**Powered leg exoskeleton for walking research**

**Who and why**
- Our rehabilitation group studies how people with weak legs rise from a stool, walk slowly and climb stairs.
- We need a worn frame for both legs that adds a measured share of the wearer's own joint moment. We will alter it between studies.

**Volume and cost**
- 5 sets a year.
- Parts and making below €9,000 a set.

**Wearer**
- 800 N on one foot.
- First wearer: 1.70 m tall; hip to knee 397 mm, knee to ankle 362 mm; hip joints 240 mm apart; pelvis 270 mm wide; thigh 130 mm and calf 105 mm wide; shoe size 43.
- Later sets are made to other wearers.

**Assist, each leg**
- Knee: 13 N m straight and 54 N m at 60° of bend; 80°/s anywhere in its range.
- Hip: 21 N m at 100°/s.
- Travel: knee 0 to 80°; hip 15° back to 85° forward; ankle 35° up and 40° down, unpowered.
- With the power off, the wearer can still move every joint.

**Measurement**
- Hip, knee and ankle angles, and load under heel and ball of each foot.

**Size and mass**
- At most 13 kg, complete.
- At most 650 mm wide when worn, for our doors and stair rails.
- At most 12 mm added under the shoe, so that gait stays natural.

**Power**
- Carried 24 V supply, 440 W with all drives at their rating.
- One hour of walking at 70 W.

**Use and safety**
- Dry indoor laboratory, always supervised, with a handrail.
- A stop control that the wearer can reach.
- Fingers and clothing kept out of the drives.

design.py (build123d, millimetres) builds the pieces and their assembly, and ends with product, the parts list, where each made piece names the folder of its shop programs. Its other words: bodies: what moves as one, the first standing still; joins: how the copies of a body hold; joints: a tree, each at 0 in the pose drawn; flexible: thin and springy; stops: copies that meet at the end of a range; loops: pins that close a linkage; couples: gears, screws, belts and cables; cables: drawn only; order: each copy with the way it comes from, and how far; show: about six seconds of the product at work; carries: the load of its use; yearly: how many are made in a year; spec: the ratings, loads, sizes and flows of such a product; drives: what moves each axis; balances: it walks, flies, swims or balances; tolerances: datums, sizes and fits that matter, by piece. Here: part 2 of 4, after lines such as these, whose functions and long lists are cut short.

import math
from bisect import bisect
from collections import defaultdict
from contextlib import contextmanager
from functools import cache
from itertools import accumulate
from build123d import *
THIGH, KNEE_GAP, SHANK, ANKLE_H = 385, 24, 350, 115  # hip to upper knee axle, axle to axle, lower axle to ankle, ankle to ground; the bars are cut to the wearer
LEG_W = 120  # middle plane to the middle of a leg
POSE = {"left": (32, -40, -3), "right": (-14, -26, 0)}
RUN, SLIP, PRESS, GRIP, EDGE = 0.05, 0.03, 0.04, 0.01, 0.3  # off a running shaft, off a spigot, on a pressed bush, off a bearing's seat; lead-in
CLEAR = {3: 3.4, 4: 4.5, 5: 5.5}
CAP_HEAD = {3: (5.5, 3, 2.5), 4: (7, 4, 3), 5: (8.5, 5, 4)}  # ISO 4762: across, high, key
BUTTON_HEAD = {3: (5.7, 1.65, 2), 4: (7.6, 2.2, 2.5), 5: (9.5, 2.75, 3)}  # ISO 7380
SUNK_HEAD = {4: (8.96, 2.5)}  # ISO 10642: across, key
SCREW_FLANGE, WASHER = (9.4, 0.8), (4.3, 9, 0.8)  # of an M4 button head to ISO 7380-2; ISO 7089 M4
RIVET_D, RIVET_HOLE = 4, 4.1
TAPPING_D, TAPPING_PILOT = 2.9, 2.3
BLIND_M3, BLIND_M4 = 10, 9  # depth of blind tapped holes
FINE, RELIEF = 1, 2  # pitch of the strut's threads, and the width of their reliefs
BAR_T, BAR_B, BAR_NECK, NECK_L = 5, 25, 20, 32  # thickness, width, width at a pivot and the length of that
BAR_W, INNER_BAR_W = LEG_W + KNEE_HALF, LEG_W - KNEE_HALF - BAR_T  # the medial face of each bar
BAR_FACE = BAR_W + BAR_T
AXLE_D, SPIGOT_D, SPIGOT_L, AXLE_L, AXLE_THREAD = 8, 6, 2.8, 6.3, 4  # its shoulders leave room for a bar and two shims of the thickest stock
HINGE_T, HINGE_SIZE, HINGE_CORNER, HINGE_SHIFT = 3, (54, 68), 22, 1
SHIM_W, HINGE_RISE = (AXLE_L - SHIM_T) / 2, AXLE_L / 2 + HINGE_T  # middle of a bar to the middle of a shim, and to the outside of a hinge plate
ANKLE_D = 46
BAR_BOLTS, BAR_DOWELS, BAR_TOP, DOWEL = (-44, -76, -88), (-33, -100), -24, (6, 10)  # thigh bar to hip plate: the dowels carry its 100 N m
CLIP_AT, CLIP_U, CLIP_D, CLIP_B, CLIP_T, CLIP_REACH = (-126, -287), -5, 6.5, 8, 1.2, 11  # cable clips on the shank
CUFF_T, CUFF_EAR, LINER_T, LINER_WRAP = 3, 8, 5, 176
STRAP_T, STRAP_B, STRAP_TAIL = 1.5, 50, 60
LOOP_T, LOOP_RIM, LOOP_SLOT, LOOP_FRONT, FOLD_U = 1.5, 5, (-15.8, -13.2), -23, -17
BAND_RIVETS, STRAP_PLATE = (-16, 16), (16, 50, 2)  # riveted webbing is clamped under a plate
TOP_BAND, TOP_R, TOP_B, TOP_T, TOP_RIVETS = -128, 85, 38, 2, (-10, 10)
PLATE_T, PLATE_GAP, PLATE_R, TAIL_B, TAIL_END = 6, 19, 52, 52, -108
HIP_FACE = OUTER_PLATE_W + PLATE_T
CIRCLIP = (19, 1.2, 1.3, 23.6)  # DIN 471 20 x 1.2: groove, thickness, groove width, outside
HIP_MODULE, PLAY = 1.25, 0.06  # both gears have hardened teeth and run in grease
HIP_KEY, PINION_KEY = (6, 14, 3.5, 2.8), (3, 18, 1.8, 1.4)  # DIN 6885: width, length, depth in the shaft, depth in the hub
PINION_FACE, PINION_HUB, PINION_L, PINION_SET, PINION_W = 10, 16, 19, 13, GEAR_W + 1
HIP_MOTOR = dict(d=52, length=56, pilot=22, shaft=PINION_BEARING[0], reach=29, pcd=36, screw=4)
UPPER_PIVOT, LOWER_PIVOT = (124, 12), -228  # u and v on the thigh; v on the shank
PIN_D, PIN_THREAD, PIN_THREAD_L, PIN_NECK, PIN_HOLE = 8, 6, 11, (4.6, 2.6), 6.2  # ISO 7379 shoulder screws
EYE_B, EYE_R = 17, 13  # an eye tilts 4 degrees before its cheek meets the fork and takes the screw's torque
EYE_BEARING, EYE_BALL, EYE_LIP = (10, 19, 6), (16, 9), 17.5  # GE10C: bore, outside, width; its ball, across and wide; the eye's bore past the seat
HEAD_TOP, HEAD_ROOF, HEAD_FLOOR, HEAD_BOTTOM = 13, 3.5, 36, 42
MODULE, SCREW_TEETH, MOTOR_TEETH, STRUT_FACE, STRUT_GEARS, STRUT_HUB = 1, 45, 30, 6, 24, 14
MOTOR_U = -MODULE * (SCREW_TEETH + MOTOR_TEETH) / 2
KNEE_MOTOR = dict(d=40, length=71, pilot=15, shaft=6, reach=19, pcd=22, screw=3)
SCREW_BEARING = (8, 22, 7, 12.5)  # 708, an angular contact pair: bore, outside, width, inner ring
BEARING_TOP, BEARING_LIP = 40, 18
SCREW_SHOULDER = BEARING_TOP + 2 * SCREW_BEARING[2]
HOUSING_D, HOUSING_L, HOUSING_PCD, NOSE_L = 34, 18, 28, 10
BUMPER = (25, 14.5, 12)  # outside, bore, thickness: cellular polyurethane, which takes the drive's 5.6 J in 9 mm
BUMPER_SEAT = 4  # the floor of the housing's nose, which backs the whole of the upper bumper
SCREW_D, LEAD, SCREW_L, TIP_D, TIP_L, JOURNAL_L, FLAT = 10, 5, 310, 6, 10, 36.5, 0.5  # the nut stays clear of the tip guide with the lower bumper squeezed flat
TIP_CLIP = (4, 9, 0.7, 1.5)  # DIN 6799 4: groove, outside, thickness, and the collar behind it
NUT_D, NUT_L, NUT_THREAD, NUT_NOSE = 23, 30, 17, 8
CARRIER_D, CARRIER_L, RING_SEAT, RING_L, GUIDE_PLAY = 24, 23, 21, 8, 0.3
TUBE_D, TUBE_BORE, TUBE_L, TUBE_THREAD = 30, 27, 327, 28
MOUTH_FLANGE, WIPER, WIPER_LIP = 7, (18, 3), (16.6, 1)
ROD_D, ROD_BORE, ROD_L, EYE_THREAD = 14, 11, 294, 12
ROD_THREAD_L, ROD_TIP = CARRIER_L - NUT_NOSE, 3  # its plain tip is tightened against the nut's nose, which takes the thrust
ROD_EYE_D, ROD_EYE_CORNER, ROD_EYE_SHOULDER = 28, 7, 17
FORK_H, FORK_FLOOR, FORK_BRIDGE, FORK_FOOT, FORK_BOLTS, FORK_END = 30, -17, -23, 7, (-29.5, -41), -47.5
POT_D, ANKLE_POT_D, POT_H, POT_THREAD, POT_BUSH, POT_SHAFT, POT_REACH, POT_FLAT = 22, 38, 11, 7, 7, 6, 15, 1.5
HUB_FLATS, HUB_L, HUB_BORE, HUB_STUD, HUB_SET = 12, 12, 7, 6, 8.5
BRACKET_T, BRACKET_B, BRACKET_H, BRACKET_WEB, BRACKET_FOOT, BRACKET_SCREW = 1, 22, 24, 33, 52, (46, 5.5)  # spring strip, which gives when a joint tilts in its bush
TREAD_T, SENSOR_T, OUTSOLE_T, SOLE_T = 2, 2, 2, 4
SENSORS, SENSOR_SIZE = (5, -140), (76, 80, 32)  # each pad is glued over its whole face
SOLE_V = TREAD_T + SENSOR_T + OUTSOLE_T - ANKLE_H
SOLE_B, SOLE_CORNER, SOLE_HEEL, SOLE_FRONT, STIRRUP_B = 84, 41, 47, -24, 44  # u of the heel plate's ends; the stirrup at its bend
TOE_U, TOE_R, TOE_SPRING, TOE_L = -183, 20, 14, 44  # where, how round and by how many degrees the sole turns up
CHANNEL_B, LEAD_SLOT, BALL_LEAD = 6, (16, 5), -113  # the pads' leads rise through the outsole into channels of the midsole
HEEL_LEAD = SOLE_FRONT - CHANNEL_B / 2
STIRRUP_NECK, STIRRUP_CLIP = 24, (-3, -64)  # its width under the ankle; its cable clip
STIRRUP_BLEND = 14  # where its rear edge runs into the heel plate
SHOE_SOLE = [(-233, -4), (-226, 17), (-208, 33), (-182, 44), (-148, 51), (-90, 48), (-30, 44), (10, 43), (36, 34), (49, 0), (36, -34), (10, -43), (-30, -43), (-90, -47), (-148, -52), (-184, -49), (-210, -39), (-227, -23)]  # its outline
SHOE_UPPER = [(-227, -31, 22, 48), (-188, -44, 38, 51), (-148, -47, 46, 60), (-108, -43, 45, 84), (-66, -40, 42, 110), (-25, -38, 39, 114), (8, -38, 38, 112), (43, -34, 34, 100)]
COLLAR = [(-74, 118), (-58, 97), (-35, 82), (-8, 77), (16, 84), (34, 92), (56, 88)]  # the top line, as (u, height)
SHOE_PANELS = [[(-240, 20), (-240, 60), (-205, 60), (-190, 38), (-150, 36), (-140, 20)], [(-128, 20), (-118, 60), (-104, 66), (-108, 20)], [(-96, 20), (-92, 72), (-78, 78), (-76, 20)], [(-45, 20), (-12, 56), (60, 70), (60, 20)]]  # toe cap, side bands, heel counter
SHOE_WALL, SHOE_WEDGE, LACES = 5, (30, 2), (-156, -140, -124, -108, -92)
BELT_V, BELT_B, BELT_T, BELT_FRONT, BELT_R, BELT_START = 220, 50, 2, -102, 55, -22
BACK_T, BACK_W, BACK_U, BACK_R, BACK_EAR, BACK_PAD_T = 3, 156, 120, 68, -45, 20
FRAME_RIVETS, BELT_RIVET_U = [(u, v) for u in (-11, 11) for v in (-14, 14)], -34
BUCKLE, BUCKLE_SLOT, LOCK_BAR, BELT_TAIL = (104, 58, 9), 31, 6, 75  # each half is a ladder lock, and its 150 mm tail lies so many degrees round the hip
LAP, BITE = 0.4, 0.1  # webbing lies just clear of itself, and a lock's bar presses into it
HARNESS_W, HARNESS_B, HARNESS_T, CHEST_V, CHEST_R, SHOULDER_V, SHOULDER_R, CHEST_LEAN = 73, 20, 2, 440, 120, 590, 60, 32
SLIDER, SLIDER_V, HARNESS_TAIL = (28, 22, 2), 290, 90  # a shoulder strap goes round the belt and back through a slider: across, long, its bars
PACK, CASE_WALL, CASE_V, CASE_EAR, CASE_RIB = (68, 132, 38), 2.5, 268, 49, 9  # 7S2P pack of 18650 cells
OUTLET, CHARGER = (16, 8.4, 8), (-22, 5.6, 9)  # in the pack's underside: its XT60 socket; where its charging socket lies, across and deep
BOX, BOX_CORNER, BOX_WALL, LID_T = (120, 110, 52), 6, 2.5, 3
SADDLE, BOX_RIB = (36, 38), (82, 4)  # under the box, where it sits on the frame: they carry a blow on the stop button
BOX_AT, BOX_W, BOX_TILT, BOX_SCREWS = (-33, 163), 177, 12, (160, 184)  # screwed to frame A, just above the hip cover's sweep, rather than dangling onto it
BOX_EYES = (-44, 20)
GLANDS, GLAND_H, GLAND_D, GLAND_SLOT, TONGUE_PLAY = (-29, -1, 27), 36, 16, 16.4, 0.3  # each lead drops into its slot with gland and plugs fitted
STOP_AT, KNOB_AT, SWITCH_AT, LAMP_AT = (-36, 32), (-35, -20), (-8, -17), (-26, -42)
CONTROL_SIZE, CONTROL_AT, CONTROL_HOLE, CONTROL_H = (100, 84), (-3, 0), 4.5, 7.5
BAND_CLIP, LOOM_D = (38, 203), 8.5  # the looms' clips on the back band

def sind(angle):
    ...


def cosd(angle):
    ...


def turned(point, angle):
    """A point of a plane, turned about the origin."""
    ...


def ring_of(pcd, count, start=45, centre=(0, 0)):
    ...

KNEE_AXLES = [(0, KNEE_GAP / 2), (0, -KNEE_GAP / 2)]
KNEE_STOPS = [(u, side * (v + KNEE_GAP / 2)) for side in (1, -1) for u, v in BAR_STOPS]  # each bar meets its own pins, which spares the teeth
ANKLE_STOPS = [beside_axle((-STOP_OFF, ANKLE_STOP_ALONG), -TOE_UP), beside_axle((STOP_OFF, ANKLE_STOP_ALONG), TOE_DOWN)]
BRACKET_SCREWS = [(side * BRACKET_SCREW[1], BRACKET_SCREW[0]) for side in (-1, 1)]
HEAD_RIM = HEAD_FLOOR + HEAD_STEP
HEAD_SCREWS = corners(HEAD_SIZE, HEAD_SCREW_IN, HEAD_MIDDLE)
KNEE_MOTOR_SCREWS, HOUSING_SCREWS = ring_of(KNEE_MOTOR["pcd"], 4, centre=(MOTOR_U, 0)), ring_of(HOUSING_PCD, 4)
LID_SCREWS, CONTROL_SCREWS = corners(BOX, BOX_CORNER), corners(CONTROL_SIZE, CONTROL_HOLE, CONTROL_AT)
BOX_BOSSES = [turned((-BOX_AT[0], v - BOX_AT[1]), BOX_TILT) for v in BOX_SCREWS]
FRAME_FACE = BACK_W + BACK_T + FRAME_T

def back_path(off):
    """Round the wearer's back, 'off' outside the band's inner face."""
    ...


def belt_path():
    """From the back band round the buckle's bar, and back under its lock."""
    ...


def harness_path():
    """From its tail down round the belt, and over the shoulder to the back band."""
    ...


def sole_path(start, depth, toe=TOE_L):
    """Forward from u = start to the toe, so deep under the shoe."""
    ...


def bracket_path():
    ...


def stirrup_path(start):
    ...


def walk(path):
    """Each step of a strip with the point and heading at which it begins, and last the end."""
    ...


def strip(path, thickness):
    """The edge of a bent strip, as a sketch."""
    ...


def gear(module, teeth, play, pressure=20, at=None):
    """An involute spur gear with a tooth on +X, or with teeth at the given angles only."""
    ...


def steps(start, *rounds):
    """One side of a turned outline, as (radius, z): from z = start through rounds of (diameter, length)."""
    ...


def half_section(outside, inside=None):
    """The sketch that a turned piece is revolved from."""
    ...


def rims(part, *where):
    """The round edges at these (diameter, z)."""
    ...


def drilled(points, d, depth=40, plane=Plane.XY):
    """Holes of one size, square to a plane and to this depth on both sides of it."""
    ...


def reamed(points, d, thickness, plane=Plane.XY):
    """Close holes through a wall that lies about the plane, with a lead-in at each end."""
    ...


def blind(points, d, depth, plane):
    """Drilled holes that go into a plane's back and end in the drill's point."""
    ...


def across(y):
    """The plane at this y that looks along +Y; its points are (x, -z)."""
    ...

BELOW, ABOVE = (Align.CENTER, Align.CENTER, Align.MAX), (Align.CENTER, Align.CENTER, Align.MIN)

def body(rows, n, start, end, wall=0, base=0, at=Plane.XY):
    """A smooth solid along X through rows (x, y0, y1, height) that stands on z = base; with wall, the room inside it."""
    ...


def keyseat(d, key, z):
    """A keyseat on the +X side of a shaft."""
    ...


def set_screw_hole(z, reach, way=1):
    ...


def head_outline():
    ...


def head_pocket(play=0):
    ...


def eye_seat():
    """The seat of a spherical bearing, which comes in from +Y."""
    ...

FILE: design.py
def make_strut_head():
    """Covers the gears and carries the upper eye, which lies at the origin."""
    with BuildPart() as head:
        extrude(Pos(0, 0, -HEAD_RIM) * head_outline(), HEAD_RIM - HEAD_TOP)
        with BuildSketch(Plane.XZ):
            Circle(EYE_R)
            Rectangle(2 * EYE_R, HEAD_TOP, align=(Align.CENTER, Align.MAX))
        extrude(amount=EYE_B / 2, both=True)
        extrude(Pos(0, 0, -HEAD_RIM) * head_pocket(), HEAD_RIM - HEAD_TOP - HEAD_ROOF, mode=Mode.SUBTRACT)
        eye_seat()
        blind(HEAD_SCREWS, 3, BLIND_M3, Plane((0, 0, -HEAD_RIM), x_dir=(1, 0, 0), z_dir=(0, 0, -1)))
    return head.part


def make_motor_plate():
    with BuildPart() as plate:
        extrude(head_outline(), HEAD_BOTTOM - HEAD_RIM)
        extrude(head_pocket(RUN), HEAD_BOTTOM - HEAD_FLOOR)
        drilled([(0, 0)], BEARING_LIP)
        drilled([(0, 0)], SCREW_BEARING[1], HEAD_BOTTOM - BEARING_TOP)  # the upper bearing is the pilot of its housing
        drilled([(MOTOR_U, 0)], KNEE_MOTOR["pilot"])
        chamfer(rims(plate, (SCREW_BEARING[1], 0), (KNEE_MOTOR["pilot"], 0)), EDGE)
        drilled(HEAD_SCREWS + HOUSING_SCREWS + KNEE_MOTOR_SCREWS, CLEAR[3])
    return plate.part


def male(d, length):
    """A fine thread that ends in a relief, tip first."""
    return (d, length - RELIEF), (d - 1.5 * FINE, RELIEF)


def make_bearing_housing():
    low, seat = -HOUSING_L - NOSE_L, SCREW_SHOULDER - HEAD_BOTTOM
    with BuildPart() as housing:
        revolve(half_section(steps(low, *male(TUBE_THREAD, NOSE_L), (HOUSING_D, HOUSING_L)),
                             steps(low, (BUMPER[1], BUMPER_SEAT), (BEARING_LIP, -low - seat - BUMPER_SEAT), (SCREW_BEARING[1], seat))), Axis.Z)
        chamfer(rims(housing, (TUBE_THREAD, low), (HOUSING_D, -HOUSING_L)), 0.7)
        chamfer(rims(housing, (SCREW_BEARING[1], 0), (HOUSING_D, 0)), EDGE)
        blind(HOUSING_SCREWS, 3, BLIND_M3, Plane.XY)
    return housing.part


STRUT_SET = HEAD_FLOOR - STRUT_GEARS - STRUT_FACE - 0.5  # hub below the teeth
SCREW_GEAR_L = BEARING_TOP - STRUT_GEARS


def strut_gear(teeth, bore, collar=None):
    """Teeth below z = 0, then the hub with its set screw."""
    hub = [*([collar] if collar else []), (STRUT_HUB, STRUT_SET), (STRUT_HUB + 2, STRUT_FACE)]
    low = -sum(length for _, length in hub)
    with BuildPart() as wheel:
        revolve(half_section(steps(low, *hub)), Axis.Z)
        extrude(gear(MODULE, teeth, PLAY), -STRUT_FACE)
        chamfer(rims(wheel, (STRUT_HUB, -STRUT_FACE)), 0.6)
        drilled([(0, 0)], bore)
        chamfer(rims(wheel, (bore, 0), (bore, low)), EDGE)
        set_screw_hole(-STRUT_FACE - STRUT_SET / 2, STRUT_HUB)
    return wheel.part


def make_screw_gear():
    return strut_gear(SCREW_TEETH, SCREW_BEARING[0], (SCREW_BEARING[3] - 1, SCREW_GEAR_L - STRUT_FACE - STRUT_SET))


def make_motor_pinion():
    return strut_gear(MOTOR_TEETH, KNEE_MOTOR["shaft"])


TUBE_THREAD_L = NOSE_L + 2


def make_strut_tube():
    with BuildPart() as tube:
        thread = (TUBE_THREAD, TUBE_THREAD_L)
        revolve(half_section(steps(-TUBE_L, (TUBE_D, TUBE_L)), steps(-TUBE_L, thread, (TUBE_BORE, TUBE_L - 2 * TUBE_THREAD_L), thread)), Axis.Z)
    return tube.part


def make_mouth_bush():
    """Guides the rod; a wiper snaps in behind the lip of its mouth."""
    with BuildPart() as bush:
        revolve(half_section(steps(-MOUTH_FLANGE, (TUBE_D, MOUTH_FLANGE), *male(TUBE_THREAD, NOSE_L)[::-1]),
                             steps(-MOUTH_FLANGE, WIPER_LIP, WIPER, (ROD_D + GUIDE_PLAY / 2, MOUTH_FLANGE + NOSE_L - WIPER[1] - WIPER_LIP[1]))), Axis.Z)
        chamfer(rims(bush, (TUBE_D, -MOUTH_FLANGE), (TUBE_THREAD, NOSE_L), (ROD_D + GUIDE_PLAY / 2, NOSE_L)), 0.7)
    return bush.part


CARRIER_MOUTH = NUT_NOSE + ROD_TIP


def make_nut_carrier():
    """Joins the ball nut to the rod."""
    with BuildPart() as carrier:
        revolve(half_section(steps(-CARRIER_L, (CARRIER_D, CARRIER_L - RING_L), (RING_SEAT - SLIP, RING_L)),
                             steps(-CARRIER_L, (ROD_D, CARRIER_L - CARRIER_MOUTH), (NUT_THREAD, CARRIER_MOUTH))), Axis.Z)
        chamfer(rims(carrier, (CARRIER_D, -CARRIER_L), (RING_SEAT - SLIP, 0)), 0.5)
    return carrier.part


def sleeve(outside, bore, length):
    with BuildPart() as ring:
        revolve(half_section(steps(-length, (outside, length)), steps(-length, (bore, length))), Axis.Z)
        chamfer(ring.edges().filter_by(GeomType.CIRCLE), EDGE)
    return ring.part


def make_guide_ring():
    return sleeve(TUBE_BORE - GUIDE_PLAY, RING_SEAT, RING_L)


def make_tip_guide():
    """Turns freely on the screw's tip, behind an E-clip."""
    return sleeve(ROD_BORE - GUIDE_PLAY, TIP_D + 2 * RUN, TIP_L - 0.2)


def make_bumper():
    """Ends the strut's stroke, and with it the knee's range."""
    with BuildPart() as ring:
        Cylinder(BUMPER[0] / 2, BUMPER[2])
        drilled([(0, 0)], BUMPER[1])
    return ring.part


EYE_STUD = 12


def make_rod():
    with BuildPart() as rod:
        outside = [*steps(0, (ROD_D, ROD_L - ROD_TIP - 0.75 * FINE)), *steps(ROD_L - ROD_TIP, (ROD_D - 1.5 * FINE, ROD_TIP))]
        revolve(half_section(outside, steps(0, (EYE_THREAD, EYE_STUD + 2), (ROD_BORE, ROD_L - EYE_STUD - 2))), Axis.Z)
    return rod.part


def make_rod_eye():
    r = ROD_EYE_D / 2
    with BuildPart() as eye:
        revolve(half_section([(r - ROD_EYE_CORNER, -EYE_R), (r, ROD_EYE_CORNER - EYE_R), (r, ROD_EYE_SHOULDER - ROD_EYE_CORNER), (ROD_D / 2, ROD_EYE_SHOULDER), *steps(ROD_EYE_SHOULDER, *male(EYE_THREAD, EYE_STUD)[::-1])]), Axis.Z)
        chamfer(rims(eye, (EYE_THREAD, ROD_EYE_SHOULDER + EYE_STUD)), 0.7)
        Box(2 * ROD_EYE_D, EYE_B, 100, mode=Mode.INTERSECT)
        eye_seat()
    return eye.part


def fork_outline():
    with BuildSketch() as outline:
        Circle(BAR_B / 2)
        Rectangle(BAR_B, -FORK_END, align=(Align.CENTER, Align.MAX))
        fillet(outline.vertices().group_by(Axis.Y)[0], 4)
    return outline.sketch


def make_rod_fork():
    """The lower pivot, on the shank bar."""
    with BuildPart() as fork:
        extrude(fork_outline(), FORK_H)
        with Locations((0, FORK_BRIDGE, FORK_FOOT)):
            Box(2 * BAR_B, 50, FORK_H, align=(Align.CENTER, Align.MAX, Align.MIN), mode=Mode.SUBTRACT)
        with Locations((0, FORK_FLOOR, PLATE_T)):
            Box(2 * BAR_B, 50, PLATE_GAP, align=(Align.CENTER, Align.MIN, Align.MIN), mode=Mode.SUBTRACT)
        drilled([(0, 0)], PIN_D)
        chamfer(rims(fork, (PIN_D, FORK_H)), EDGE)
        drilled([(0, v) for v in FORK_BOLTS], CLEAR[5])
    return fork.part


# ==== Angle sensors

HUB_D = HUB_FLATS / cosd(30)


def make_sensor_hub():
    """A hexagon screw for an axle, whose head takes a potentiometer's shaft."""
    with BuildPart() as hub:
        revolve(half_section(steps(-HUB_STUD, (AXLE_THREAD, HUB_STUD - 1.2), (AXLE_THREAD - 1, 1.2))), Axis.Z)
        chamfer(rims(hub, (AXLE_THREAD, -HUB_STUD)), 0.5)
        with BuildSketch():
            RegularPolygon(HUB_FLATS / 2, 6, major_radius=False, rotation=30)
        extrude(amount=HUB_L)
        blind([(0, 0)], POT_SHAFT, HUB_BORE, Plane.XY.offset(HUB_L))
        chamfer(rims(hub, (POT_SHAFT, HUB_L)), EDGE)
        set_screw_hole(HUB_SET, HUB_D)
    return hub.part


def make_sensor_bracket():
    """X runs from the axle to the foot, Y outward."""
    with BuildPart() as bracket:
        extrude(strip(bracket_path(), BRACKET_T), BRACKET_B / 2, both=True)
        fillet(bracket.edges().filter_by(Axis.Y).group_by(Axis.X)[0], 8)
        fillet(bracket.edges().filter_by(Axis.Y).group_by(Axis.X)[-1], 3)
        drilled([(0, 0)], POT_THREAD + 0.3, plane=across(0))
        drilled([(v, u) for u, v in BRACKET_SCREWS], CLEAR[3], plane=across(0))
    return bracket.part


# ==== Foot

@cache
def make_right_sole_plate():
    """Heel plate and stirrup in one. X outward from the middle of the foot, Y up, Z backward from the ankle."""
    with BuildPart() as plate:
        with BuildSketch(across(0)) as heel:
            with Locations((0, -SOLE_HEEL)):
                Rectangle(SOLE_B, SOLE_HEEL - SOLE_FRONT, align=(Align.CENTER, Align.MIN))
            fillet(heel.vertices().group_by(Axis.Y)[0], SOLE_CORNER)
        extrude(amount=SOLE_T)
        extrude(strip(stirrup_path(0), SOLE_T), STIRRUP_B / 2, both=True)
        fillet(plate.edges().filter_by(Axis.Y).sort_by_distance((SOLE_B / 2, 0, STIRRUP_B / 2))[0], STIRRUP_BLEND)
        head = Plane((list(walk(stirrup_path(0)))[-1][0].X, -SOLE_V, 0), x_dir=(0, 0, 1), z_dir=(-1, 0, 0))
        with BuildSketch(head.offset(-SOLE_T)):  # the upright narrows toward the ankle
            for side in (-1, 1):
                neck, root = (side * STIRRUP_NECK / 2, -ANKLE_D / 2), (side * STIRRUP_B / 2, SOLE_V + 4 * SOLE_T)
                Polygon(*[root, (side * STIRRUP_B, root[1]), (side * STIRRUP_B, 1), (neck[0], 1), neck][::side], align=None)
        extrude(amount=2 * SOLE_T, mode=Mode.SUBTRACT)
        with Locations(head):
            Cylinder(ANKLE_D / 2, SOLE_T)
        drilled([STIRRUP_CLIP], 3, SOLE_T, head)
        reamed([(0, 0), *ANKLE_STOPS], SPIGOT_D, SOLE_T, head)
    return plate.part


def make_left_sole_plate():
    with BuildPart() as plate:
        add(make_right_sole_plate())
        mirror(about=Plane.XY, mode=Mode.REPLACE)
    return plate.part


MIDSOLE_PATH, OUTSOLE_PATH = sole_path(SOLE_FRONT - CHANNEL_B, SOLE_T / 2), sole_path(SOLE_HEEL, SOLE_T + OUTSOLE_T / 2)


def sole_corners(layer, thickness):
    """The edges through a layer of the sole, in groups from heel to toe."""
    return layer.edges().filter_by(lambda e: abs(e.length - thickness) < 0.01).group_by(Axis.X)


def make_midsole():
    """It bends with the shoe. X forward from the ankle, Y up from the shoe's sole."""
    start = MIDSOLE_PATH[0][0]
    with BuildPart() as cork:
        extrude(strip(MIDSOLE_PATH, SOLE_T), SOLE_B / 2, both=True)
        fillet(sole_corners(cork, SOLE_T)[-1], SOLE_CORNER)
        with BuildSketch(across(0)):
            SlotCenterPoint((start, 0), (LEAD_SLOT[0] / 2 - BALL_LEAD, 0), CHANNEL_B)
        extrude(amount=-SOLE_T, mode=Mode.SUBTRACT)
        fillet(sole_corners(cork, SOLE_T)[0], 8)
    return cork.part


def make_outsole():
    with BuildPart() as rubber:
        extrude(strip(OUTSOLE_PATH, OUTSOLE_T), SOLE_B / 2, both=True)
        ends = sole_corners(rubber, OUTSOLE_T)
        fillet(ends[0] + ends[-1], SOLE_CORNER)
        with BuildSketch(across(0)):
            for u, turn in ((HEEL_LEAD, 90), (BALL_LEAD, 0)):
                with Locations((-u, 0)):
                    SlotOverall(*LEAD_SLOT, rotation=turn)
        extrude(amount=-SOLE_T - OUTSOLE_T, mode=Mode.SUBTRACT)
    return rubber.part


def sole_pad(thickness):
    with BuildPart() as pad:
        with BuildSketch():
            RectangleRounded(*SENSOR_SIZE)
        extrude(amount=thickness / 2, both=True)
    return pad.part


def make_tread():
    return sole_pad(TREAD_T)


@cache
def make_right_shoe():
    """X backward from the ankle, Y outward, Z up from the sole plate."""
    ends = dict(start=(34, "dome"), end=(32, "round"))
    with BuildPart() as laces:
        for u in LACES:
            with Locations((u, 0, 85)):
                Box(6, 40, 130, rotation=(0, -28, 0))
        add(body(SHOE_UPPER, 2.8, wall=-2.5, base=10, **ends), mode=Mode.INTERSECT)
    with BuildPart() as panels:
        with BuildSketch(Plane.XZ):
            for outline in SHOE_PANELS:
                Polygon(*outline[::-1], align=None)
        extrude(amount=70, both=True)
        add(body(SHOE_UPPER, 2.8, wall=-1.3, base=12, **ends), mode=Mode.INTERSECT)
    with BuildPart() as shoe:
        with BuildSketch():
            with BuildLine():
                Spline(*SHOE_SOLE[::-1], periodic=True)
            make_face()
        extrude(amount=2 * SHOE_WEDGE[0], dir=(0, 0, 1))
        split(bisect_by=Plane((0, 0, SHOE_WEDGE[0]), z_dir=(-sind(SHOE_WEDGE[1]), 0, cosd(SHOE_WEDGE[1]))), keep=Keep.BOTTOM)  # its height under the ankle, and its fall to the toe
        fillet([e for e in shoe.edges() if e.is_closed], 3)
        add(body(SHOE_UPPER, 2.8, base=14, **ends))
        add(laces.part)
        add(panels.part)
        add(body(SHOE_UPPER, 2.8, wall=SHOE_WALL, base=18, **ends), mode=Mode.SUBTRACT)
        with BuildSketch(Plane.XZ):
            with BuildLine():
                Spline(*COLLAR)
                Polyline(COLLAR[-1], (COLLAR[-1][0], 150), (COLLAR[0][0], 150), COLLAR[0])
            make_face()
        extrude(amount=70, both=True, mode=Mode.SUBTRACT)
        with BuildSketch(Plane((0, 0, 0), x_dir=(-1, 0, 0), z_dir=(0, 1, 0))):  # the toe's spring
            add(strip(sole_path(TOE_U + 1, 10, 2 * TOE_L), 20))
        extrude(amount=70, both=True, mode=Mode.SUBTRACT)
    return shoe.part


def make_left_shoe():
    with BuildPart() as shoe:
        add(make_right_shoe())
        mirror(about=Plane.XZ, mode=Mode.REPLACE)
    return shoe.part


# ==== Waist and harness

def make_back_band():
    """X backward, Y across the wearer, Z up."""
    back = Plane((BACK_U, 0, 0), x_dir=(0, 1, 0), z_dir=(1, 0, 0))
    with BuildPart() as band:
        extrude(strip(back_path(BACK_T / 2), BACK_T), BELT_B / 2, both=True)
        fillet(band.edges().filter_by(Axis.Y).group_by(Axis.X)[0], 6)
        drilled(FRAME_RIVETS + [(BELT_RIVET_U, v) for v in BAND_RIVETS], RIVET_HOLE, 2 * BACK_W, across(0))
        drilled([(BAND_CLIP[0], BELT_V - BAND_CLIP[1])], 3, 2 * BACK_W, across(0))
        drilled([(side * HARNESS_W, v) for side in (-1, 1) for v in BAND_RIVETS], RIVET_HOLE, 10, back)
        drilled([(side * CASE_EAR, v) for side in (-1, 1) for v in TOP_RIVETS], 3, 10, back)
    return band.part


BACK_PAD_B = BELT_B + 10


def make_back_pad():
    with BuildPart() as pad:
        extrude(strip(back_path(-BACK_PAD_T / 2), BACK_PAD_T), BACK_PAD_B / 2, both=True)
    return pad.part


def make_belt():
    with BuildPart() as belt:
        extrude(strip(belt_path(), BELT_T), BELT_B / 2, both=True)
        drilled([(BELT_RIVET_U, v) for v in BAND_RIVETS], RIVET_HOLE, 10, across(BACK_W))
    return belt.part


def make_shoulder_strap():
    with BuildPart() as webbing:
        extrude(strip(harness_path(), HARNESS_T), HARNESS_B / 2, both=True)
        drilled([(BELT_V + v, 0) for v in BAND_RIVETS], RIVET_HOLE, 10, Plane.YZ.offset(BACK_U))
    return webbing.part


CASE = (PACK[0] + 1 + 2 * CASE_WALL, PACK[1] + 0.5 + CASE_WALL, PACK[2] + 1 + 2 * CASE_WALL)
CASE_SCREWS = [(side * (CASE[0] / 2 + 2), CASE[2] / 2) for side in (-1, 1)]


def case_outline():
    with BuildSketch() as outline:
        RectangleRounded(CASE[0], CASE[2], 4, align=(Align.CENTER, Align.MIN))
        with Locations(*CASE_SCREWS):
            Circle(CASE_RIB / 2)
    return outline.sketch


def make_battery_case():
    """X across the wearer, Y backward from the band, Z up to its mouth at z = 0."""
    belt = BELT_V - CASE_V - CASE[1] / 2
    with BuildPart() as case:
        extrude(case_outline(), -CASE[1])
        with BuildSketch(across(0)):
            with Locations((0, -belt)):
                RectangleRounded(2 * CASE_EAR + 14, 36, 6)
        extrude(amount=5)
        with Locations((0, CASE[2] / 2, 0)):
            Box(PACK[0] + 1, PACK[2] + 1, PACK[1] + 0.5, align=BELOW, mode=Mode.SUBTRACT)
        drilled([(side * CASE_EAR, -belt + v) for side in (-1, 1) for v in TOP_RIVETS], CLEAR[3], plane=across(0))
        drilled(CASE_SCREWS, TAPPING_PILOT, 10)
        with BuildSketch(Plane((0, CASE[2] / 2, -CASE[1]))):  # for the lead's plug and the charger's
            RectangleRounded(OUTLET[0] + 6, OUTLET[1] + 6, 3)
            with Locations((CHARGER[0], 0)):
                Circle(CHARGER[1] / 2 + 4)
        extrude(amount=CASE_WALL, mode=Mode.SUBTRACT)
    return case.part


def make_battery_lid():
    with BuildPart() as lid:
        extrude(case_outline(), LID_T)
        drilled(CASE_SCREWS, CLEAR[3])
    return lid.part


def gland_slots(play=0):
    """The slots in the box's rear wall, as (v, height); with play, the tongues that close them."""
    with BuildSketch() as slots:
        with Locations(*((v, GLAND_H) for v in GLANDS)):
            Rectangle(GLAND_SLOT - 2 * play, BOX[2] - GLAND_H, align=(Align.CENTER, Align.MIN))
            Circle(GLAND_SLOT / 2, mode=Mode.SUBTRACT if play else Mode.ADD)
    return slots.sketch


def make_control_box():
    wide, tall, deep = BOX
    with BuildPart() as box:
        with BuildSketch():
            RectangleRounded(wide, tall, BOX_CORNER)
        extrude(amount=deep)
        fillet(box.edges().group_by(Axis.Z)[0], 2)
        with BuildSketch(Plane.XY.offset(BOX_WALL)):
            RectangleRounded(wide - 2 * BOX_WALL, tall - 2 * BOX_WALL, BOX_CORNER - BOX_WALL)
            with Locations(*LID_SCREWS):
                Circle(BOX_CORNER - 1, mode=Mode.SUBTRACT)
        extrude(amount=deep, mode=Mode.SUBTRACT)
        with Locations(*CONTROL_SCREWS):
            Cylinder(3.5, CONTROL_H + BOX_WALL, align=ABOVE)
        with BuildSketch():
            with Locations((Vector(BOX_BOSSES[0]) + Vector(BOX_BOSSES[1])) / 2):
                RectangleRounded(*SADDLE, 5, rotation=BOX_TILT)
        extrude(amount=FRAME_FACE - BOX_W)
        for at in BOX_BOSSES:
            with BuildSketch(Plane((*at, 0), x_dir=turned((-1, 0), BOX_TILT), z_dir=turned((0, 1), BOX_TILT))):
                Polygon((0, 0), (0, FRAME_FACE - BOX_W), (BOX_RIB[0] / 2, FRAME_FACE - BOX_W), (BOX_RIB[0], -3), (BOX_RIB[0], 0), align=None)
            extrude(amount=BOX_RIB[1] / 2, both=True)
        with BuildSketch(Plane.XY.offset(deep / 2)):  # eyes for the two cords
            with Locations(*((u, tall / 2 + 3) for u in BOX_EYES)):
                Circle(5)
                Circle(2.5, mode=Mode.SUBTRACT)
        extrude(amount=2.5, both=True)
        drilled(BOX_BOSSES, CLEAR[4])
        drilled(LID_SCREWS, TAPPING_PILOT, 10, Plane.XY.offset(deep))
        drilled(CONTROL_SCREWS, TAPPING_PILOT, 8.7, Plane.XY.offset(CONTROL_H + BOX_WALL))
        extrude(Plane.YZ.offset(wide / 2) * gland_slots(), BOX_WALL, dir=(-1, 0, 0), mode=Mode.SUBTRACT)
    return box.part


def make_box_lid():
    with BuildPart() as lid:
        with BuildSketch():
            RectangleRounded(*BOX[:2], BOX_CORNER)
        extrude(amount=LID_T)
        fillet(lid.edges().group_by(Axis.Z)[-1], 1.5)
        with BuildSketch():  # lips that locate it in the box
            with Locations(*((0, side * (BOX[1] / 2 - BOX_WALL - 1.3)) for side in (-1, 1))):
                Rectangle(BOX[0] - 30, 2)
            with Locations(*((side * (BOX[0] / 2 - BOX_WALL - 1.3), 0) for side in (-1, 1))):
                Rectangle(2, BOX[1] - 30)
        extrude(amount=-2)
        tongues = Plane((BOX[0] / 2 - TONGUE_PLAY, 0, -BOX[2]), x_dir=(0, 1, 0), z_dir=(1, 0, 0)) * gland_slots(TONGUE_PLAY)
        extrude(tongues, BOX_WALL - 2 * TONGUE_PLAY, dir=(-1, 0, 0))
        drilled(LID_SCREWS, CLEAR[3])
        for at, d in ((STOP_AT, 16.4), (KNOB_AT, POT_THREAD + 0.5), (SWITCH_AT, 6.5), (LAMP_AT, 5.3)):
            drilled([at], d)
    return lid.part


# ==== Bought parts

def make_cap_screw(d, length):
    across_head, high, key = CAP_HEAD[d]
    with BuildPart() as screw:
        revolve(half_section(steps(-length, (d, length), (across_head, high))), Axis.Z)
        chamfer(rims(screw, (d, -length), (across_head, high)), 0.1 * d)
        hex_socket(key, high, 0.55 * high)
    return screw.part


def hex_socket(key, top, depth):
    with BuildSketch(Plane.XY.offset(top)) as socket:
        RegularPolygon(key / 2, 6, major_radius=False)
    extrude(socket.sketch, -depth, mode=Mode.SUBTRACT)


def make_button_screw(d, length):
    across_head, high, key = BUTTON_HEAD[d]
    with BuildPart() as screw:
        with BuildSketch(Plane.XZ):
            with BuildLine():
                Polyline((0.6 * key, high), (0, high), (0, -length), (0.38 * d, -length), (d / 2, 0.12 * d - length), (d / 2, 0), (across_head / 2, 0), (across_head / 2, 0.15 * high))
                RadiusArc((across_head / 2, 0.15 * high), (0.6 * key, high), -0.6 * across_head)
            make_face()
        revolve(axis=Axis.Z)
        hex_socket(key, high, 0.6 * high)
    return screw.part

def make_flange_screw(length):
    with BuildPart() as screw:
        add(make_button_screw(AXLE_THREAD, length))
        Cylinder(SCREW_FLANGE[0] / 2, SCREW_FLANGE[1], align=ABOVE)
    return screw.part


def make_dowel():
    with BuildPart() as pin:
        Cylinder(DOWEL[0] / 2, DOWEL[1], align=ABOVE)
        chamfer(pin.edges().filter_by(GeomType.CIRCLE), 0.1 * DOWEL[0])
    return pin.part


def make_sunk_screw(d, length):
    across_head, key = SUNK_HEAD[d]
    with BuildPart() as screw:
        revolve(half_section([(0.4 * d, -length), (d / 2, 0.1 * d - length), (d / 2, (d - across_head) / 2), (across_head / 2, 0)]), Axis.Z)
        hex_socket(key, 0, 0.44 * d)
    return screw.part


def make_set_screw(d, length):
    with BuildPart() as screw:
        Cylinder(d / 2, length, align=BELOW)
        chamfer(rims(screw, (d, -length)), 0.12 * d)
        hex_socket(d / 2, 0, 0.52 * d)
    return screw.part


def make_tapping_screw(length):
    with BuildPart() as screw:
        revolve(half_section([(0.3, -length), (TAPPING_D / 2, 2.3 - length), (TAPPING_D / 2, 0), (2.75, 0), (2.75, 1.4), (1.8, 2.4)]), Axis.Z)
        with Locations((0, 0, 2.4)):
            Box(2.8, 0.7, 2.6, mode=Mode.SUBTRACT)
            Box(0.7, 2.8, 2.6, mode=Mode.SUBTRACT)
    return screw.part


def make_rivet(grip):
    r, high = 0.875 * RIVET_D, 0.6 * RIVET_D
    with BuildPart() as rivet:
        with BuildSketch(Plane.XZ):
            with BuildLine():
                TangentArc((0, high), (r, 0), tangent=(1, 0))
                Polyline((r, 0), (RIVET_D / 2, 0), (RIVET_D / 2, -grip), (r, -grip))
                TangentArc((0, -grip - high), (r, -grip), tangent=(1, 0))
                Line((0, high), (0, -grip - high))
            make_face()
        revolve(axis=Axis.Z)
    return rivet.part


def make_nut(d, flats, high):
    with BuildPart() as nut:
        with BuildSketch():
            RegularPolygon(flats / 2, 6, major_radius=False)
            Circle(d / 2, mode=Mode.SUBTRACT)
        extrude(amount=high)
    return nut.part


HEXAGON_STANDOFF_M = 3  # thread, major diameter
HEXAGON_STANDOFF_L = 8  # length
HEXAGON_STANDOFF_AF = 5.5  # width across flats
HEXAGON_STANDOFF_DEPTH = 4.0  # thread depth from each end; half of L where it runs right through


def make_hexagon_standoff_standoff():
    up = (Align.CENTER, Align.CENTER, Align.MIN)
    with BuildPart() as standoff:
        Cylinder(0.59 * HEXAGON_STANDOFF_AF, HEXAGON_STANDOFF_L, align=up)
        chamfer(standoff.edges().filter_by(GeomType.CIRCLE), 0.08 * HEXAGON_STANDOFF_AF)  # turned ends, which cut the hexagon's corners
        with BuildSketch():
            RegularPolygon(HEXAGON_STANDOFF_AF / 2, 6, major_radius=False, rotation=30)
        extrude(amount=HEXAGON_STANDOFF_L, mode=Mode.INTERSECT)
        with Locations((0, 0, 0), (0, 0, HEXAGON_STANDOFF_L - HEXAGON_STANDOFF_DEPTH)):
            Cylinder(HEXAGON_STANDOFF_M / 2, HEXAGON_STANDOFF_DEPTH, align=up, mode=Mode.SUBTRACT)  # threads, at their major diameter
    return standoff.part


def make_ring(bore, *rounds, start=0):
    """A bush, spacer or bearing ring: rounds of (diameter, length) on one bore."""
    with BuildPart() as ring:
        revolve(half_section(steps(start, *rounds), steps(start, (bore, sum(length for _, length in rounds)))), Axis.Z)
    return ring.part


def make_flanged_bearing(sizes, outer):
    """One of its rings; the flange stands on z = 0."""
    bore, outside, width, inner, *flange = sizes
    low = flange[1] - width
    return make_ring(inner + 0.5, (outside, -low), flange, start=low) if outer else make_ring(bore, (inner, width), start=low)


def make_eye_ring():
    with BuildPart() as ring:
        Cylinder(EYE_BEARING[1] / 2, EYE_BEARING[2])
        Sphere(EYE_BALL[0] / 2 + RUN, mode=Mode.SUBTRACT)
    return ring.part


def make_eye_ball():
    with BuildPart() as ball:
        Sphere(EYE_BALL[0] / 2)
        Cylinder(EYE_BALL[0], EYE_BALL[1], mode=Mode.INTERSECT)
        drilled([(0, 0)], EYE_BEARING[0])
    return ball.part


def make_shoulder_screw(shoulder):
    with BuildPart() as screw:
        revolve(half_section(steps(-PIN_THREAD_L, (PIN_THREAD, PIN_THREAD_L - PIN_NECK[1]), PIN_NECK, (PIN_D - SLIP, shoulder), (13, 5.5))), Axis.Z)
        chamfer(rims(screw, (PIN_THREAD, -PIN_THREAD_L), (13, shoulder + 5.5)), 0.6)
        hex_socket(4, shoulder + 5.5, 3.3)
    return screw.part


def make_circlip():
    groove, thick, _, outside = CIRCLIP
    with BuildPart() as clip:
        with BuildSketch():
            Circle(outside / 2)
            with Locations(*(turned((groove / 2 + 1.9, 0), side * 19) for side in (-1, 1))):
                Circle(1.8)
                Circle(0.85, mode=Mode.SUBTRACT)
            Circle(groove / 2, mode=Mode.SUBTRACT)
            Rectangle(outside, 2, align=(Align.MIN, Align.CENTER), mode=Mode.SUBTRACT)
        extrude(amount=thick)
    return clip.part


def make_e_clip():
    groove, outside, thick, _ = TIP_CLIP
    with BuildPart() as clip:
        with BuildSketch():
            Circle(outside / 2)
            Circle(groove / 2, mode=Mode.SUBTRACT)
            Rectangle(outside, 0.84 * groove, align=(Align.MIN, Align.CENTER), mode=Mode.SUBTRACT)
        extrude(amount=thick)
    return clip.part


def make_key(key):
    """Its length along X, standing on z = 0."""
    with BuildPart() as feather:
        with BuildSketch():
            SlotOverall(key[1], key[0])
        extrude(amount=key[0])
    return feather.part


def make_motor(motor):
    """The face at z = 0, the case below it, two terminals at its back."""
    d, length = motor["d"], motor["length"]
    with BuildPart() as case:
        revolve(half_section(steps(-length, (d, length), (motor["pilot"] - SLIP, 2))), Axis.Z)
        chamfer(rims(case, (d, -length), (d, 0)), 1)
        drilled([(0, 0)], motor["shaft"] + 0.1, 12)
        drilled(ring_of(motor["pcd"], 4), motor["screw"], 6)
        with Locations(Plane.XY.offset(6 - length)), Locations((-d / 2, -3), (-d / 2, 3)):
            Box(6, 2.8, 0.6)
    return case.part


def flatten(r, start):
    """A flat on the +X side of a shaft, above z = start."""
    with Locations((r, 0, start)):
        Box(10, 10, 100, align=(Align.MIN, Align.CENTER, Align.MIN), mode=Mode.SUBTRACT)


def make_knee_motor_shaft():
    with BuildPart() as shaft:
        revolve(half_section(steps(-11.9, (KNEE_MOTOR["shaft"] - 0.01, 11.9 + KNEE_MOTOR["reach"]))), Axis.Z)
        flatten(KNEE_MOTOR["shaft"] / 2 - FLAT, 5)
    return shaft.part


HIP_MOTOR_KEY_Z = HIP_FACE - PINION_W - PINION_L / 2


def make_hip_motor_shaft():
    with BuildPart() as shaft:
        revolve(half_section(steps(-11.9, (HIP_MOTOR["shaft"], 11.9 + HIP_MOTOR["reach"]))), Axis.Z)
        chamfer(rims(shaft, (HIP_MOTOR["shaft"], HIP_MOTOR["reach"])), 0.5)
        extrude(keyseat(HIP_MOTOR["shaft"], PINION_KEY, HIP_MOTOR_KEY_Z), 5, mode=Mode.SUBTRACT)
    return shaft.part


def make_ball_screw():
    """Its shoulder at z = 0, the journal above."""
    with BuildPart() as screw:
        tip = (TIP_D, TIP_CLIP[3]), (TIP_CLIP[0], TIP_CLIP[2] + 0.05), (TIP_D, TIP_L)
        revolve(half_section(steps(-SCREW_L - sum(length for _, length in tip), *tip, (SCREW_D, SCREW_L), (SCREW_BEARING[0], JOURNAL_L))), Axis.Z)
        with Locations((SCREW_BEARING[0] / 2 - FLAT, 0, SCREW_SHOULDER - STRUT_GEARS - STRUT_FACE - STRUT_SET / 2)):
            Box(2, 10, 6, align=(Align.MIN, Align.CENTER, Align.CENTER), mode=Mode.SUBTRACT)
    return screw.part


def make_ball_nut():
    return make_ring(SCREW_D, (NUT_THREAD, NUT_NOSE), (NUT_D, NUT_L), start=-NUT_NOSE)


def make_pot(d):
    """It seats on z = 0 with its bush below; three terminals at its side."""
    with BuildPart() as pot:
        revolve(half_section(steps(-POT_BUSH, (POT_THREAD, POT_BUSH), (d, POT_H - 1), (0.45 * d, 1))), Axis.Z)
        fillet(rims(pot, (d, POT_H - 1)), 1.5)
        drilled([(0, 0)], POT_SHAFT + 0.05, POT_BUSH, Plane.XY.offset(-1))
        with Locations(*((d / 2, y, POT_H / 2) for y in (-3.5, 0, 3.5))):
            Cylinder(0.6, 7, rotation=(0, 90, 0))
    return pot.part


def make_pot_shaft():
    with BuildPart() as shaft:
        revolve(half_section(steps(-POT_REACH, (POT_SHAFT - RUN, POT_REACH + POT_BUSH - 1.1))), Axis.Z)
        with Locations((POT_FLAT, 0, -POT_BUSH - 1)):
            Box(5, 10, 20, align=(Align.MIN, Align.CENTER, Align.MAX), mode=Mode.SUBTRACT)
    return shaft.part


def make_clip(d):
    """A nylon P-clip, closed; its screw at the origin, the loop toward +X."""
    r = d / 2 + CLIP_T
    with BuildPart() as clip:
        with BuildSketch(Plane.XZ):
            with Locations((CLIP_REACH, r)):
                Circle(r)
            with Locations((-5, 0)):
                Rectangle(CLIP_REACH + 5, 2 * CLIP_T, align=Align.MIN)
            with Locations((CLIP_REACH, r)):
                Circle(d / 2, mode=Mode.SUBTRACT)
        extrude(amount=CLIP_B / 2, both=True)
        drilled([(0, 0)], CLEAR[3])
    return clip.part


def make_buckle(plug):
    """One half of the side-release buckle, with its ladder lock: X along the belt, Z outward."""
    length, wide, thick = BUCKLE
    with BuildPart() as half:
        with BuildSketch():
            RectangleRounded(length, wide, 2)
            with Locations((-8, 0)):
                Rectangle(length, 2 * wide, align=(Align.MAX if plug else Align.MIN, Align.CENTER), mode=Mode.INTERSECT)
            if not plug:
                with Locations((6, wide / 2), (6, -wide / 2)):
                    Ellipse(10, 5, mode=Mode.SUBTRACT)
        extrude(amount=thick / 2, both=True)
        side = -1 if plug else 1
        with Locations((side * (BUCKLE_SLOT + 1), 0)):
            Box(7, BELT_B + 1, thick, mode=Mode.SUBTRACT)
        with Locations((side * (BUCKLE_SLOT + 3 + length / 2), 0)):
            Box(length, BELT_B + 1, thick, mode=Mode.SUBTRACT)
        with Locations((side * (BUCKLE_SLOT + 1.5 * BELT_T + 1.5), 0)):
            Box(5, BELT_B + 2, 2 * BELT_T - 1.5)
        with Locations((side * (length - LOCK_BAR) / 2, 0, thick / 2)):
            Box(LOCK_BAR, BELT_B + 2, thick / 2 - LAP + BITE, align=BELOW)
        with Locations((-8, 0)):
            Box(22, wide - 20, thick - 3 - 0.2 * plug, align=(Align.MIN, Align.CENTER, Align.CENTER), mode=Mode.ADD if plug else Mode.SUBTRACT)
    return half.part


def make_slider():
    """X across the strap, Y along it: two bars in front of the webbing, and one behind."""
    wide, length, bar = SLIDER
    gap = 2 * HARNESS_T + LAP - 2 * BITE
    with BuildPart() as slider:
        with BuildSketch():
            RectangleRounded(wide, length, 3)
        extrude(amount=gap / 2 + bar, both=True)
        Box(HARNESS_B + 1, length, gap, mode=Mode.SUBTRACT)
        Box(HARNESS_B + 1, length - 4 * bar, gap + bar, align=ABOVE, mode=Mode.SUBTRACT)
        with Locations(*((0, side * (length / 2 + bar)) for side in (-1, 1))):
            Box(HARNESS_B + 1, length, gap + bar, align=BELOW, mode=Mode.SUBTRACT)
    return slider.part


def make_battery():
    with BuildPart() as pack:
        Box(PACK[0], PACK[2], PACK[1], align=ABOVE)
        fillet(pack.edges().filter_by(Axis.Z), 8)
        Box(*OUTLET, align=ABOVE, mode=Mode.SUBTRACT)
        drilled([(CHARGER[0], 0)], *CHARGER[1:])
    return pack.part


def make_stop_button():
    """The panel's face at z = 0."""
    with BuildPart() as button:
        revolve(half_section(steps(-9.5, (16, 9.5), (20, 5), (13, 8), (30, 14))), Axis.Z)
        fillet(rims(button, (30, 27)), 6)
    return button.part


def make_stop_contacts():
    """Clips on behind the button's fixing ring."""
    with BuildPart() as block:
        with Locations((0, 0, -9.5)):
            Box(17.6, 17.8, 18.5, align=BELOW)
        with Locations((4.4, -4, -28), (4.4, 4, -28)):
            Box(2.8, 0.5, 6, align=BELOW)
    return block.part


KNOB_HOLLOW = 2.5  # over the potentiometer's nut


def make_knob():
    with BuildPart() as knob:
        revolve(half_section([(10, 0), (10, 15), (9.2, 16)]), Axis.Z)
        with Locations(*((*p, 3) for p in ring_of(20.5, 20, 0))):
            Cylinder(1.2, 14, align=ABOVE, mode=Mode.SUBTRACT)
        drilled([(0, 0)], 16, KNOB_HOLLOW)
        with BuildSketch():
            Circle((POT_SHAFT - RUN - 0.025) / 2)
            with Locations((POT_FLAT, 0)):
                Rectangle(5, 10, align=(Align.MIN, Align.CENTER), mode=Mode.SUBTRACT)
        extrude(amount=13, mode=Mode.SUBTRACT)
    return knob.part


def make_toggle():
    with BuildPart() as switch:
        revolve(half_section([*steps(-LID_T, (6, LID_T + 5)), (1.35, 5), (1.65, 13.4), (0.8, 14.7)]), Axis.Z)
        with Locations((0, 0, -LID_T)):
            Box(13, 8, 10, align=BELOW)
            Box(10, 0.8, 15.1, align=BELOW)
    return switch.part


def make_lamp():
    with BuildPart() as lamp:
        revolve(half_section(steps(0, (5.8, 1), (5, 7.6))), Axis.Z)
        fillet(rims(lamp, (5, 8.6)), 2.3)
        Box(3, 0.5, 4, align=BELOW)
    return lamp.part


def make_gland():
    with BuildPart() as gland:
        revolve(half_section(steps(-8, (GLAND_D, 8), (15.2, 5.5), (21.2, 19.5)), steps(-8, (10, 33))), Axis.Z)
        fillet(rims(gland, (21.2, 25)), 4)
        add(make_nut(15, 19, 3.5))
    return gland.part


# ==== Where every copy sits, and the order in which it goes in

U, V, W = Vector(1, 0, 0), Vector(0, 1, 0), Vector(0, 0, 1)
places, bodies, order, joins, joints, couples, loops, stops, drives, cables = defaultdict(list), defaultdict(list), [[]], [], [], [], [], [], [], []


def heading(angle):
    """A direction in the side plane, from u toward v."""
    return Vector(turned((1, 0), angle))


class Link:
    """A body, with its frame and its side: -1 on the left, 1 on the right."""

    def __init__(self, name, frame, side):
        self.name, self.frame, self.side = name, frame, side

    def point(self, u, v, w):
        return (self.frame * Pos(u, self.side * w, v)).position

    def way(self, direction):
        return self.point(*direction) - self.point(0, 0, 0)

    def moved(self, name, u=0, v=0, forward=0):
        return Link(name, self.frame * Pos(u, 0, v) * Rot(0, forward, 0), self.side)

    def put(self, piece, *spots, x=U, z=W, y=None, way=W, travel=30, step=True, **how):
        """Copies of a piece at spots (u, v, w), with their own X and Z (or Y) along these directions; they come in from 'way'."""
        names = []
        for spot in spots:
            normal = self.way(x).cross(self.way(y)) if y is not None else self.way(z)
            places[piece].append(Plane(self.point(*spot), self.way(x), normal).location)
            names.append(f"{piece}-{len(places[piece])}")
        bodies[self.name] += names
        if step:
            self.bring(names, way, travel, **how)
        return names if len(names) > 1 else names[0]

    def screw(self, piece, *spots, z=W, travel=30):
        return self.put(piece, *spots, x=U if abs(z.X) < 0.5 else W if abs(z.Z) < 0.5 else V, z=z, way=z, travel=travel)

    def bring(self, names, way, travel, **how):
        order[-1].append({"put": names, **(how or {"from": self.way(way), "travel": travel})} if order[-1] and "group" not in order[-1][-1] or len(order[-1]) > 1 else {"put": names})

    @contextmanager
    def group(self, name, way=W, travel=40):
        """What is put inside this block is built aside, and then brought in as one."""
        order.append([])
        yield
        steps_aside = order.pop()
        order[-1].append({"group": name, "steps": steps_aside})
        self.bring(["@" + name], way, travel)

    def hinge(self, name, moves, at, axis=None, **more):
        joints.append({"name": name, "type": "hinge", "on": self.name, "moves": moves.name, "at": at, "axis": axis or [0, 1, 0], **more})


def lying(points, w):
    return [(u, v, w) for u, v in points]


def join(kind, first, *others):
    joins.extend([first, other, kind] for other in others)


def drop(name):
    thigh, shank, _ = POSE[name]
    return THIGH * cosd(thigh) + KNEE_GAP * cosd((thigh + shank) / 2) + SHANK * cosd(shank)


HIP_Z = ANKLE_H + drop("right")


def strut_length(bend):
    """Between the pivots with the knee bent so far, and how far the strut leans forward of the thigh."""
    lower = Vector(0, -THIGH) + Vector(turned((0, -KNEE_GAP), bend / 2)) + Vector(turned((0, LOWER_PIVOT), bend))
    span = Vector(UPPER_PIVOT) - lower
    return span.length, math.degrees(math.atan2(span.X, span.Y))


def side_bar(link, piece, v, w, up, pivots, name):
    """A bar with its bushes pressed in."""
    with link.group(name, travel=15):
        bar = link.put(piece, (0, v, w), y=up)
        for along in pivots:
            join("press", bar, link.put("Pivot bush", (0, v + up.Y * along, w), travel=10))
    return bar


def hinge_base(link, w):
    """The medial plate of a dual hinge with its axles and stop pins."""
    link.put("Hinge plate", (0, 0, w - HINGE_RISE + HINGE_T / 2), y=V)
    link.put("Axle", *lying(KNEE_AXLES, w), travel=10)
    link.screw("Flange screw M4x5", *lying(KNEE_AXLES, w - HINGE_RISE), z=-W, travel=10)
    link.put("Stop pin", *lying(KNEE_STOPS, w), travel=10)
    link.put("Knee shim", (0, 0, w - SHIM_W), y=V, travel=10)


def hinge_top(link, w):
    link.put("Knee shim", (0, 0, w + SHIM_W), y=V, travel=10)
    return link.put("Hinge plate", (0, 0, w + HINGE_RISE - HINGE_T / 2), y=V)


def angle_sensor(name, carrier, shaft_link, centre, face, piece, toward):
    """A hub in the axle of one link, and a potentiometer on a bracket of the other."""
    at = lambda off, w: (centre[0] + off[0], centre[1] + off[1], w)
    own = Link(shaft_link.name, carrier.frame, carrier.side)
    foot, flat, top = heading(90 + toward), heading(270 + toward), face + BRACKET_H
    base = face + HINGE_RISE - BAR_T / 2
    own.put("Sensor hub", at((0, 0), base), x=flat, travel=12)
    with carrier.group(f"{name} sensor", travel=20):
        carrier.put("Sensor bracket", at((0, 0), face), x=foot, y=W)
        carrier.bring([carrier.put(piece, at((0, 0), top), x=heading(180 + toward), step=False), own.put(piece + " shaft", at((0, 0), top), x=flat, step=False)], W, 25)
        carrier.put("Sensor nut", at((0, 0), top - BRACKET_T), z=-W, way=-W, travel=16)
    carrier.screw("Screw M3x6", *(at(turned(p, toward), face + BRACKET_T) for p in BRACKET_SCREWS))
    own.screw("Set screw M3x4", at(tuple(flat * (POT_FLAT + 4))[:2], base + HUB_SET), z=flat, travel=15)


def clip(link, *spots, toward=-U, piece="Cable clip"):
    """Cable clips with their screws; each loop lies toward this side."""
    link.put(piece, *spots, x=toward, travel=15)
    link.screw("Screw M3x6", *((u, v, w + 2 * CLIP_T) for u, v, w in spots))


STIRRUP_FACE = BAR_W + (BAR_T - AXLE_L) / 2


def build_foot(name, foot):
    top, w = SOLE_V + SOLE_T, BAR_W + BAR_T / 2
    Name = name.capitalize()
    plate = foot.put(f"{Name} sole plate", (0, SOLE_V, LEG_W), x=W, y=V)
    foot.put("Axle", (0, 0, w), travel=10)
    pins = foot.put("Ankle stop pin", *lying(ANKLE_STOPS, w), travel=10)
    foot.screw("Flange screw M4x6", *lying([(0, 0), *ANKLE_STOPS], STIRRUP_FACE - SOLE_T), z=-W)
    foot.put("Ankle shim", (0, 0, w - SHIM_W), y=V, travel=10)
    clip(foot, (*STIRRUP_CLIP, STIRRUP_FACE))
    shoe = foot.put(f"{Name} shoe", (0, top, LEG_W), z=V, way=V, travel=140)
    midsole, outsole = (foot.put(piece, (0, top, LEG_W), x=-U, y=V, way=-V) for piece in ("Midsole", "Outsole"))
    for layer in (shoe, outsole):
        join("glue", layer, plate, midsole)
    for u in SENSORS:
        under = SOLE_V - OUTSOLE_T - SENSOR_T
        sensor = foot.put("Sole sensor", (u, under + SENSOR_T / 2, LEG_W), z=V, way=-V)
        join("glue", sensor, outsole, foot.put("Tread", (u, under - TREAD_T / 2, LEG_W), z=V, way=-V))
    return pins


def rivet(link, grip, *spots, z=W):
    link.screw(f"Rivet 4x{grip:g}", *spots, z=z)


def clamp_webbing(link, spot, z, under):
    """A strap plate with its two rivets on the webbing's face, which lies on so many mm of cloth and metal."""
    thick = STRAP_PLATE[2]
    link.put("Strap plate", tuple(Vector(spot) + z * thick / 2), x=V.cross(z), z=z, way=z, travel=10)
    rivet(link, under + thick, *(tuple(Vector(spot) + z * thick + V * off) for off in BAND_RIVETS), z=z)


def build_band(link, v, size, kind, inner_bar_under, cut_away=V):
    radius, centre = size[0], BAR_W - size[0]
    shell = link.put(f"{kind} cuff", (0, v, centre), z=cut_away, way=U, travel=30)
    link.put("Strap loop", (0, v, BAR_FACE + LOOP_T / 2), y=V, travel=10)
    rivet(link, LOOP_T + BAR_T + CUFF_T, *((0, v + off, BAR_FACE + LOOP_T) for off in BAND_RIVETS))
    link.put(f"{kind} strap", (0, v, centre), y=W, in_place="threaded")
    under = BAR_T * inner_bar_under + STRAP_T
    clamp_webbing(link, (0, v, centre - radius - under), -W, under + CUFF_T)
    join("glue", shell, link.put(f"{kind} liner", (0, v, centre), z=cut_away, way=-U, travel=20))
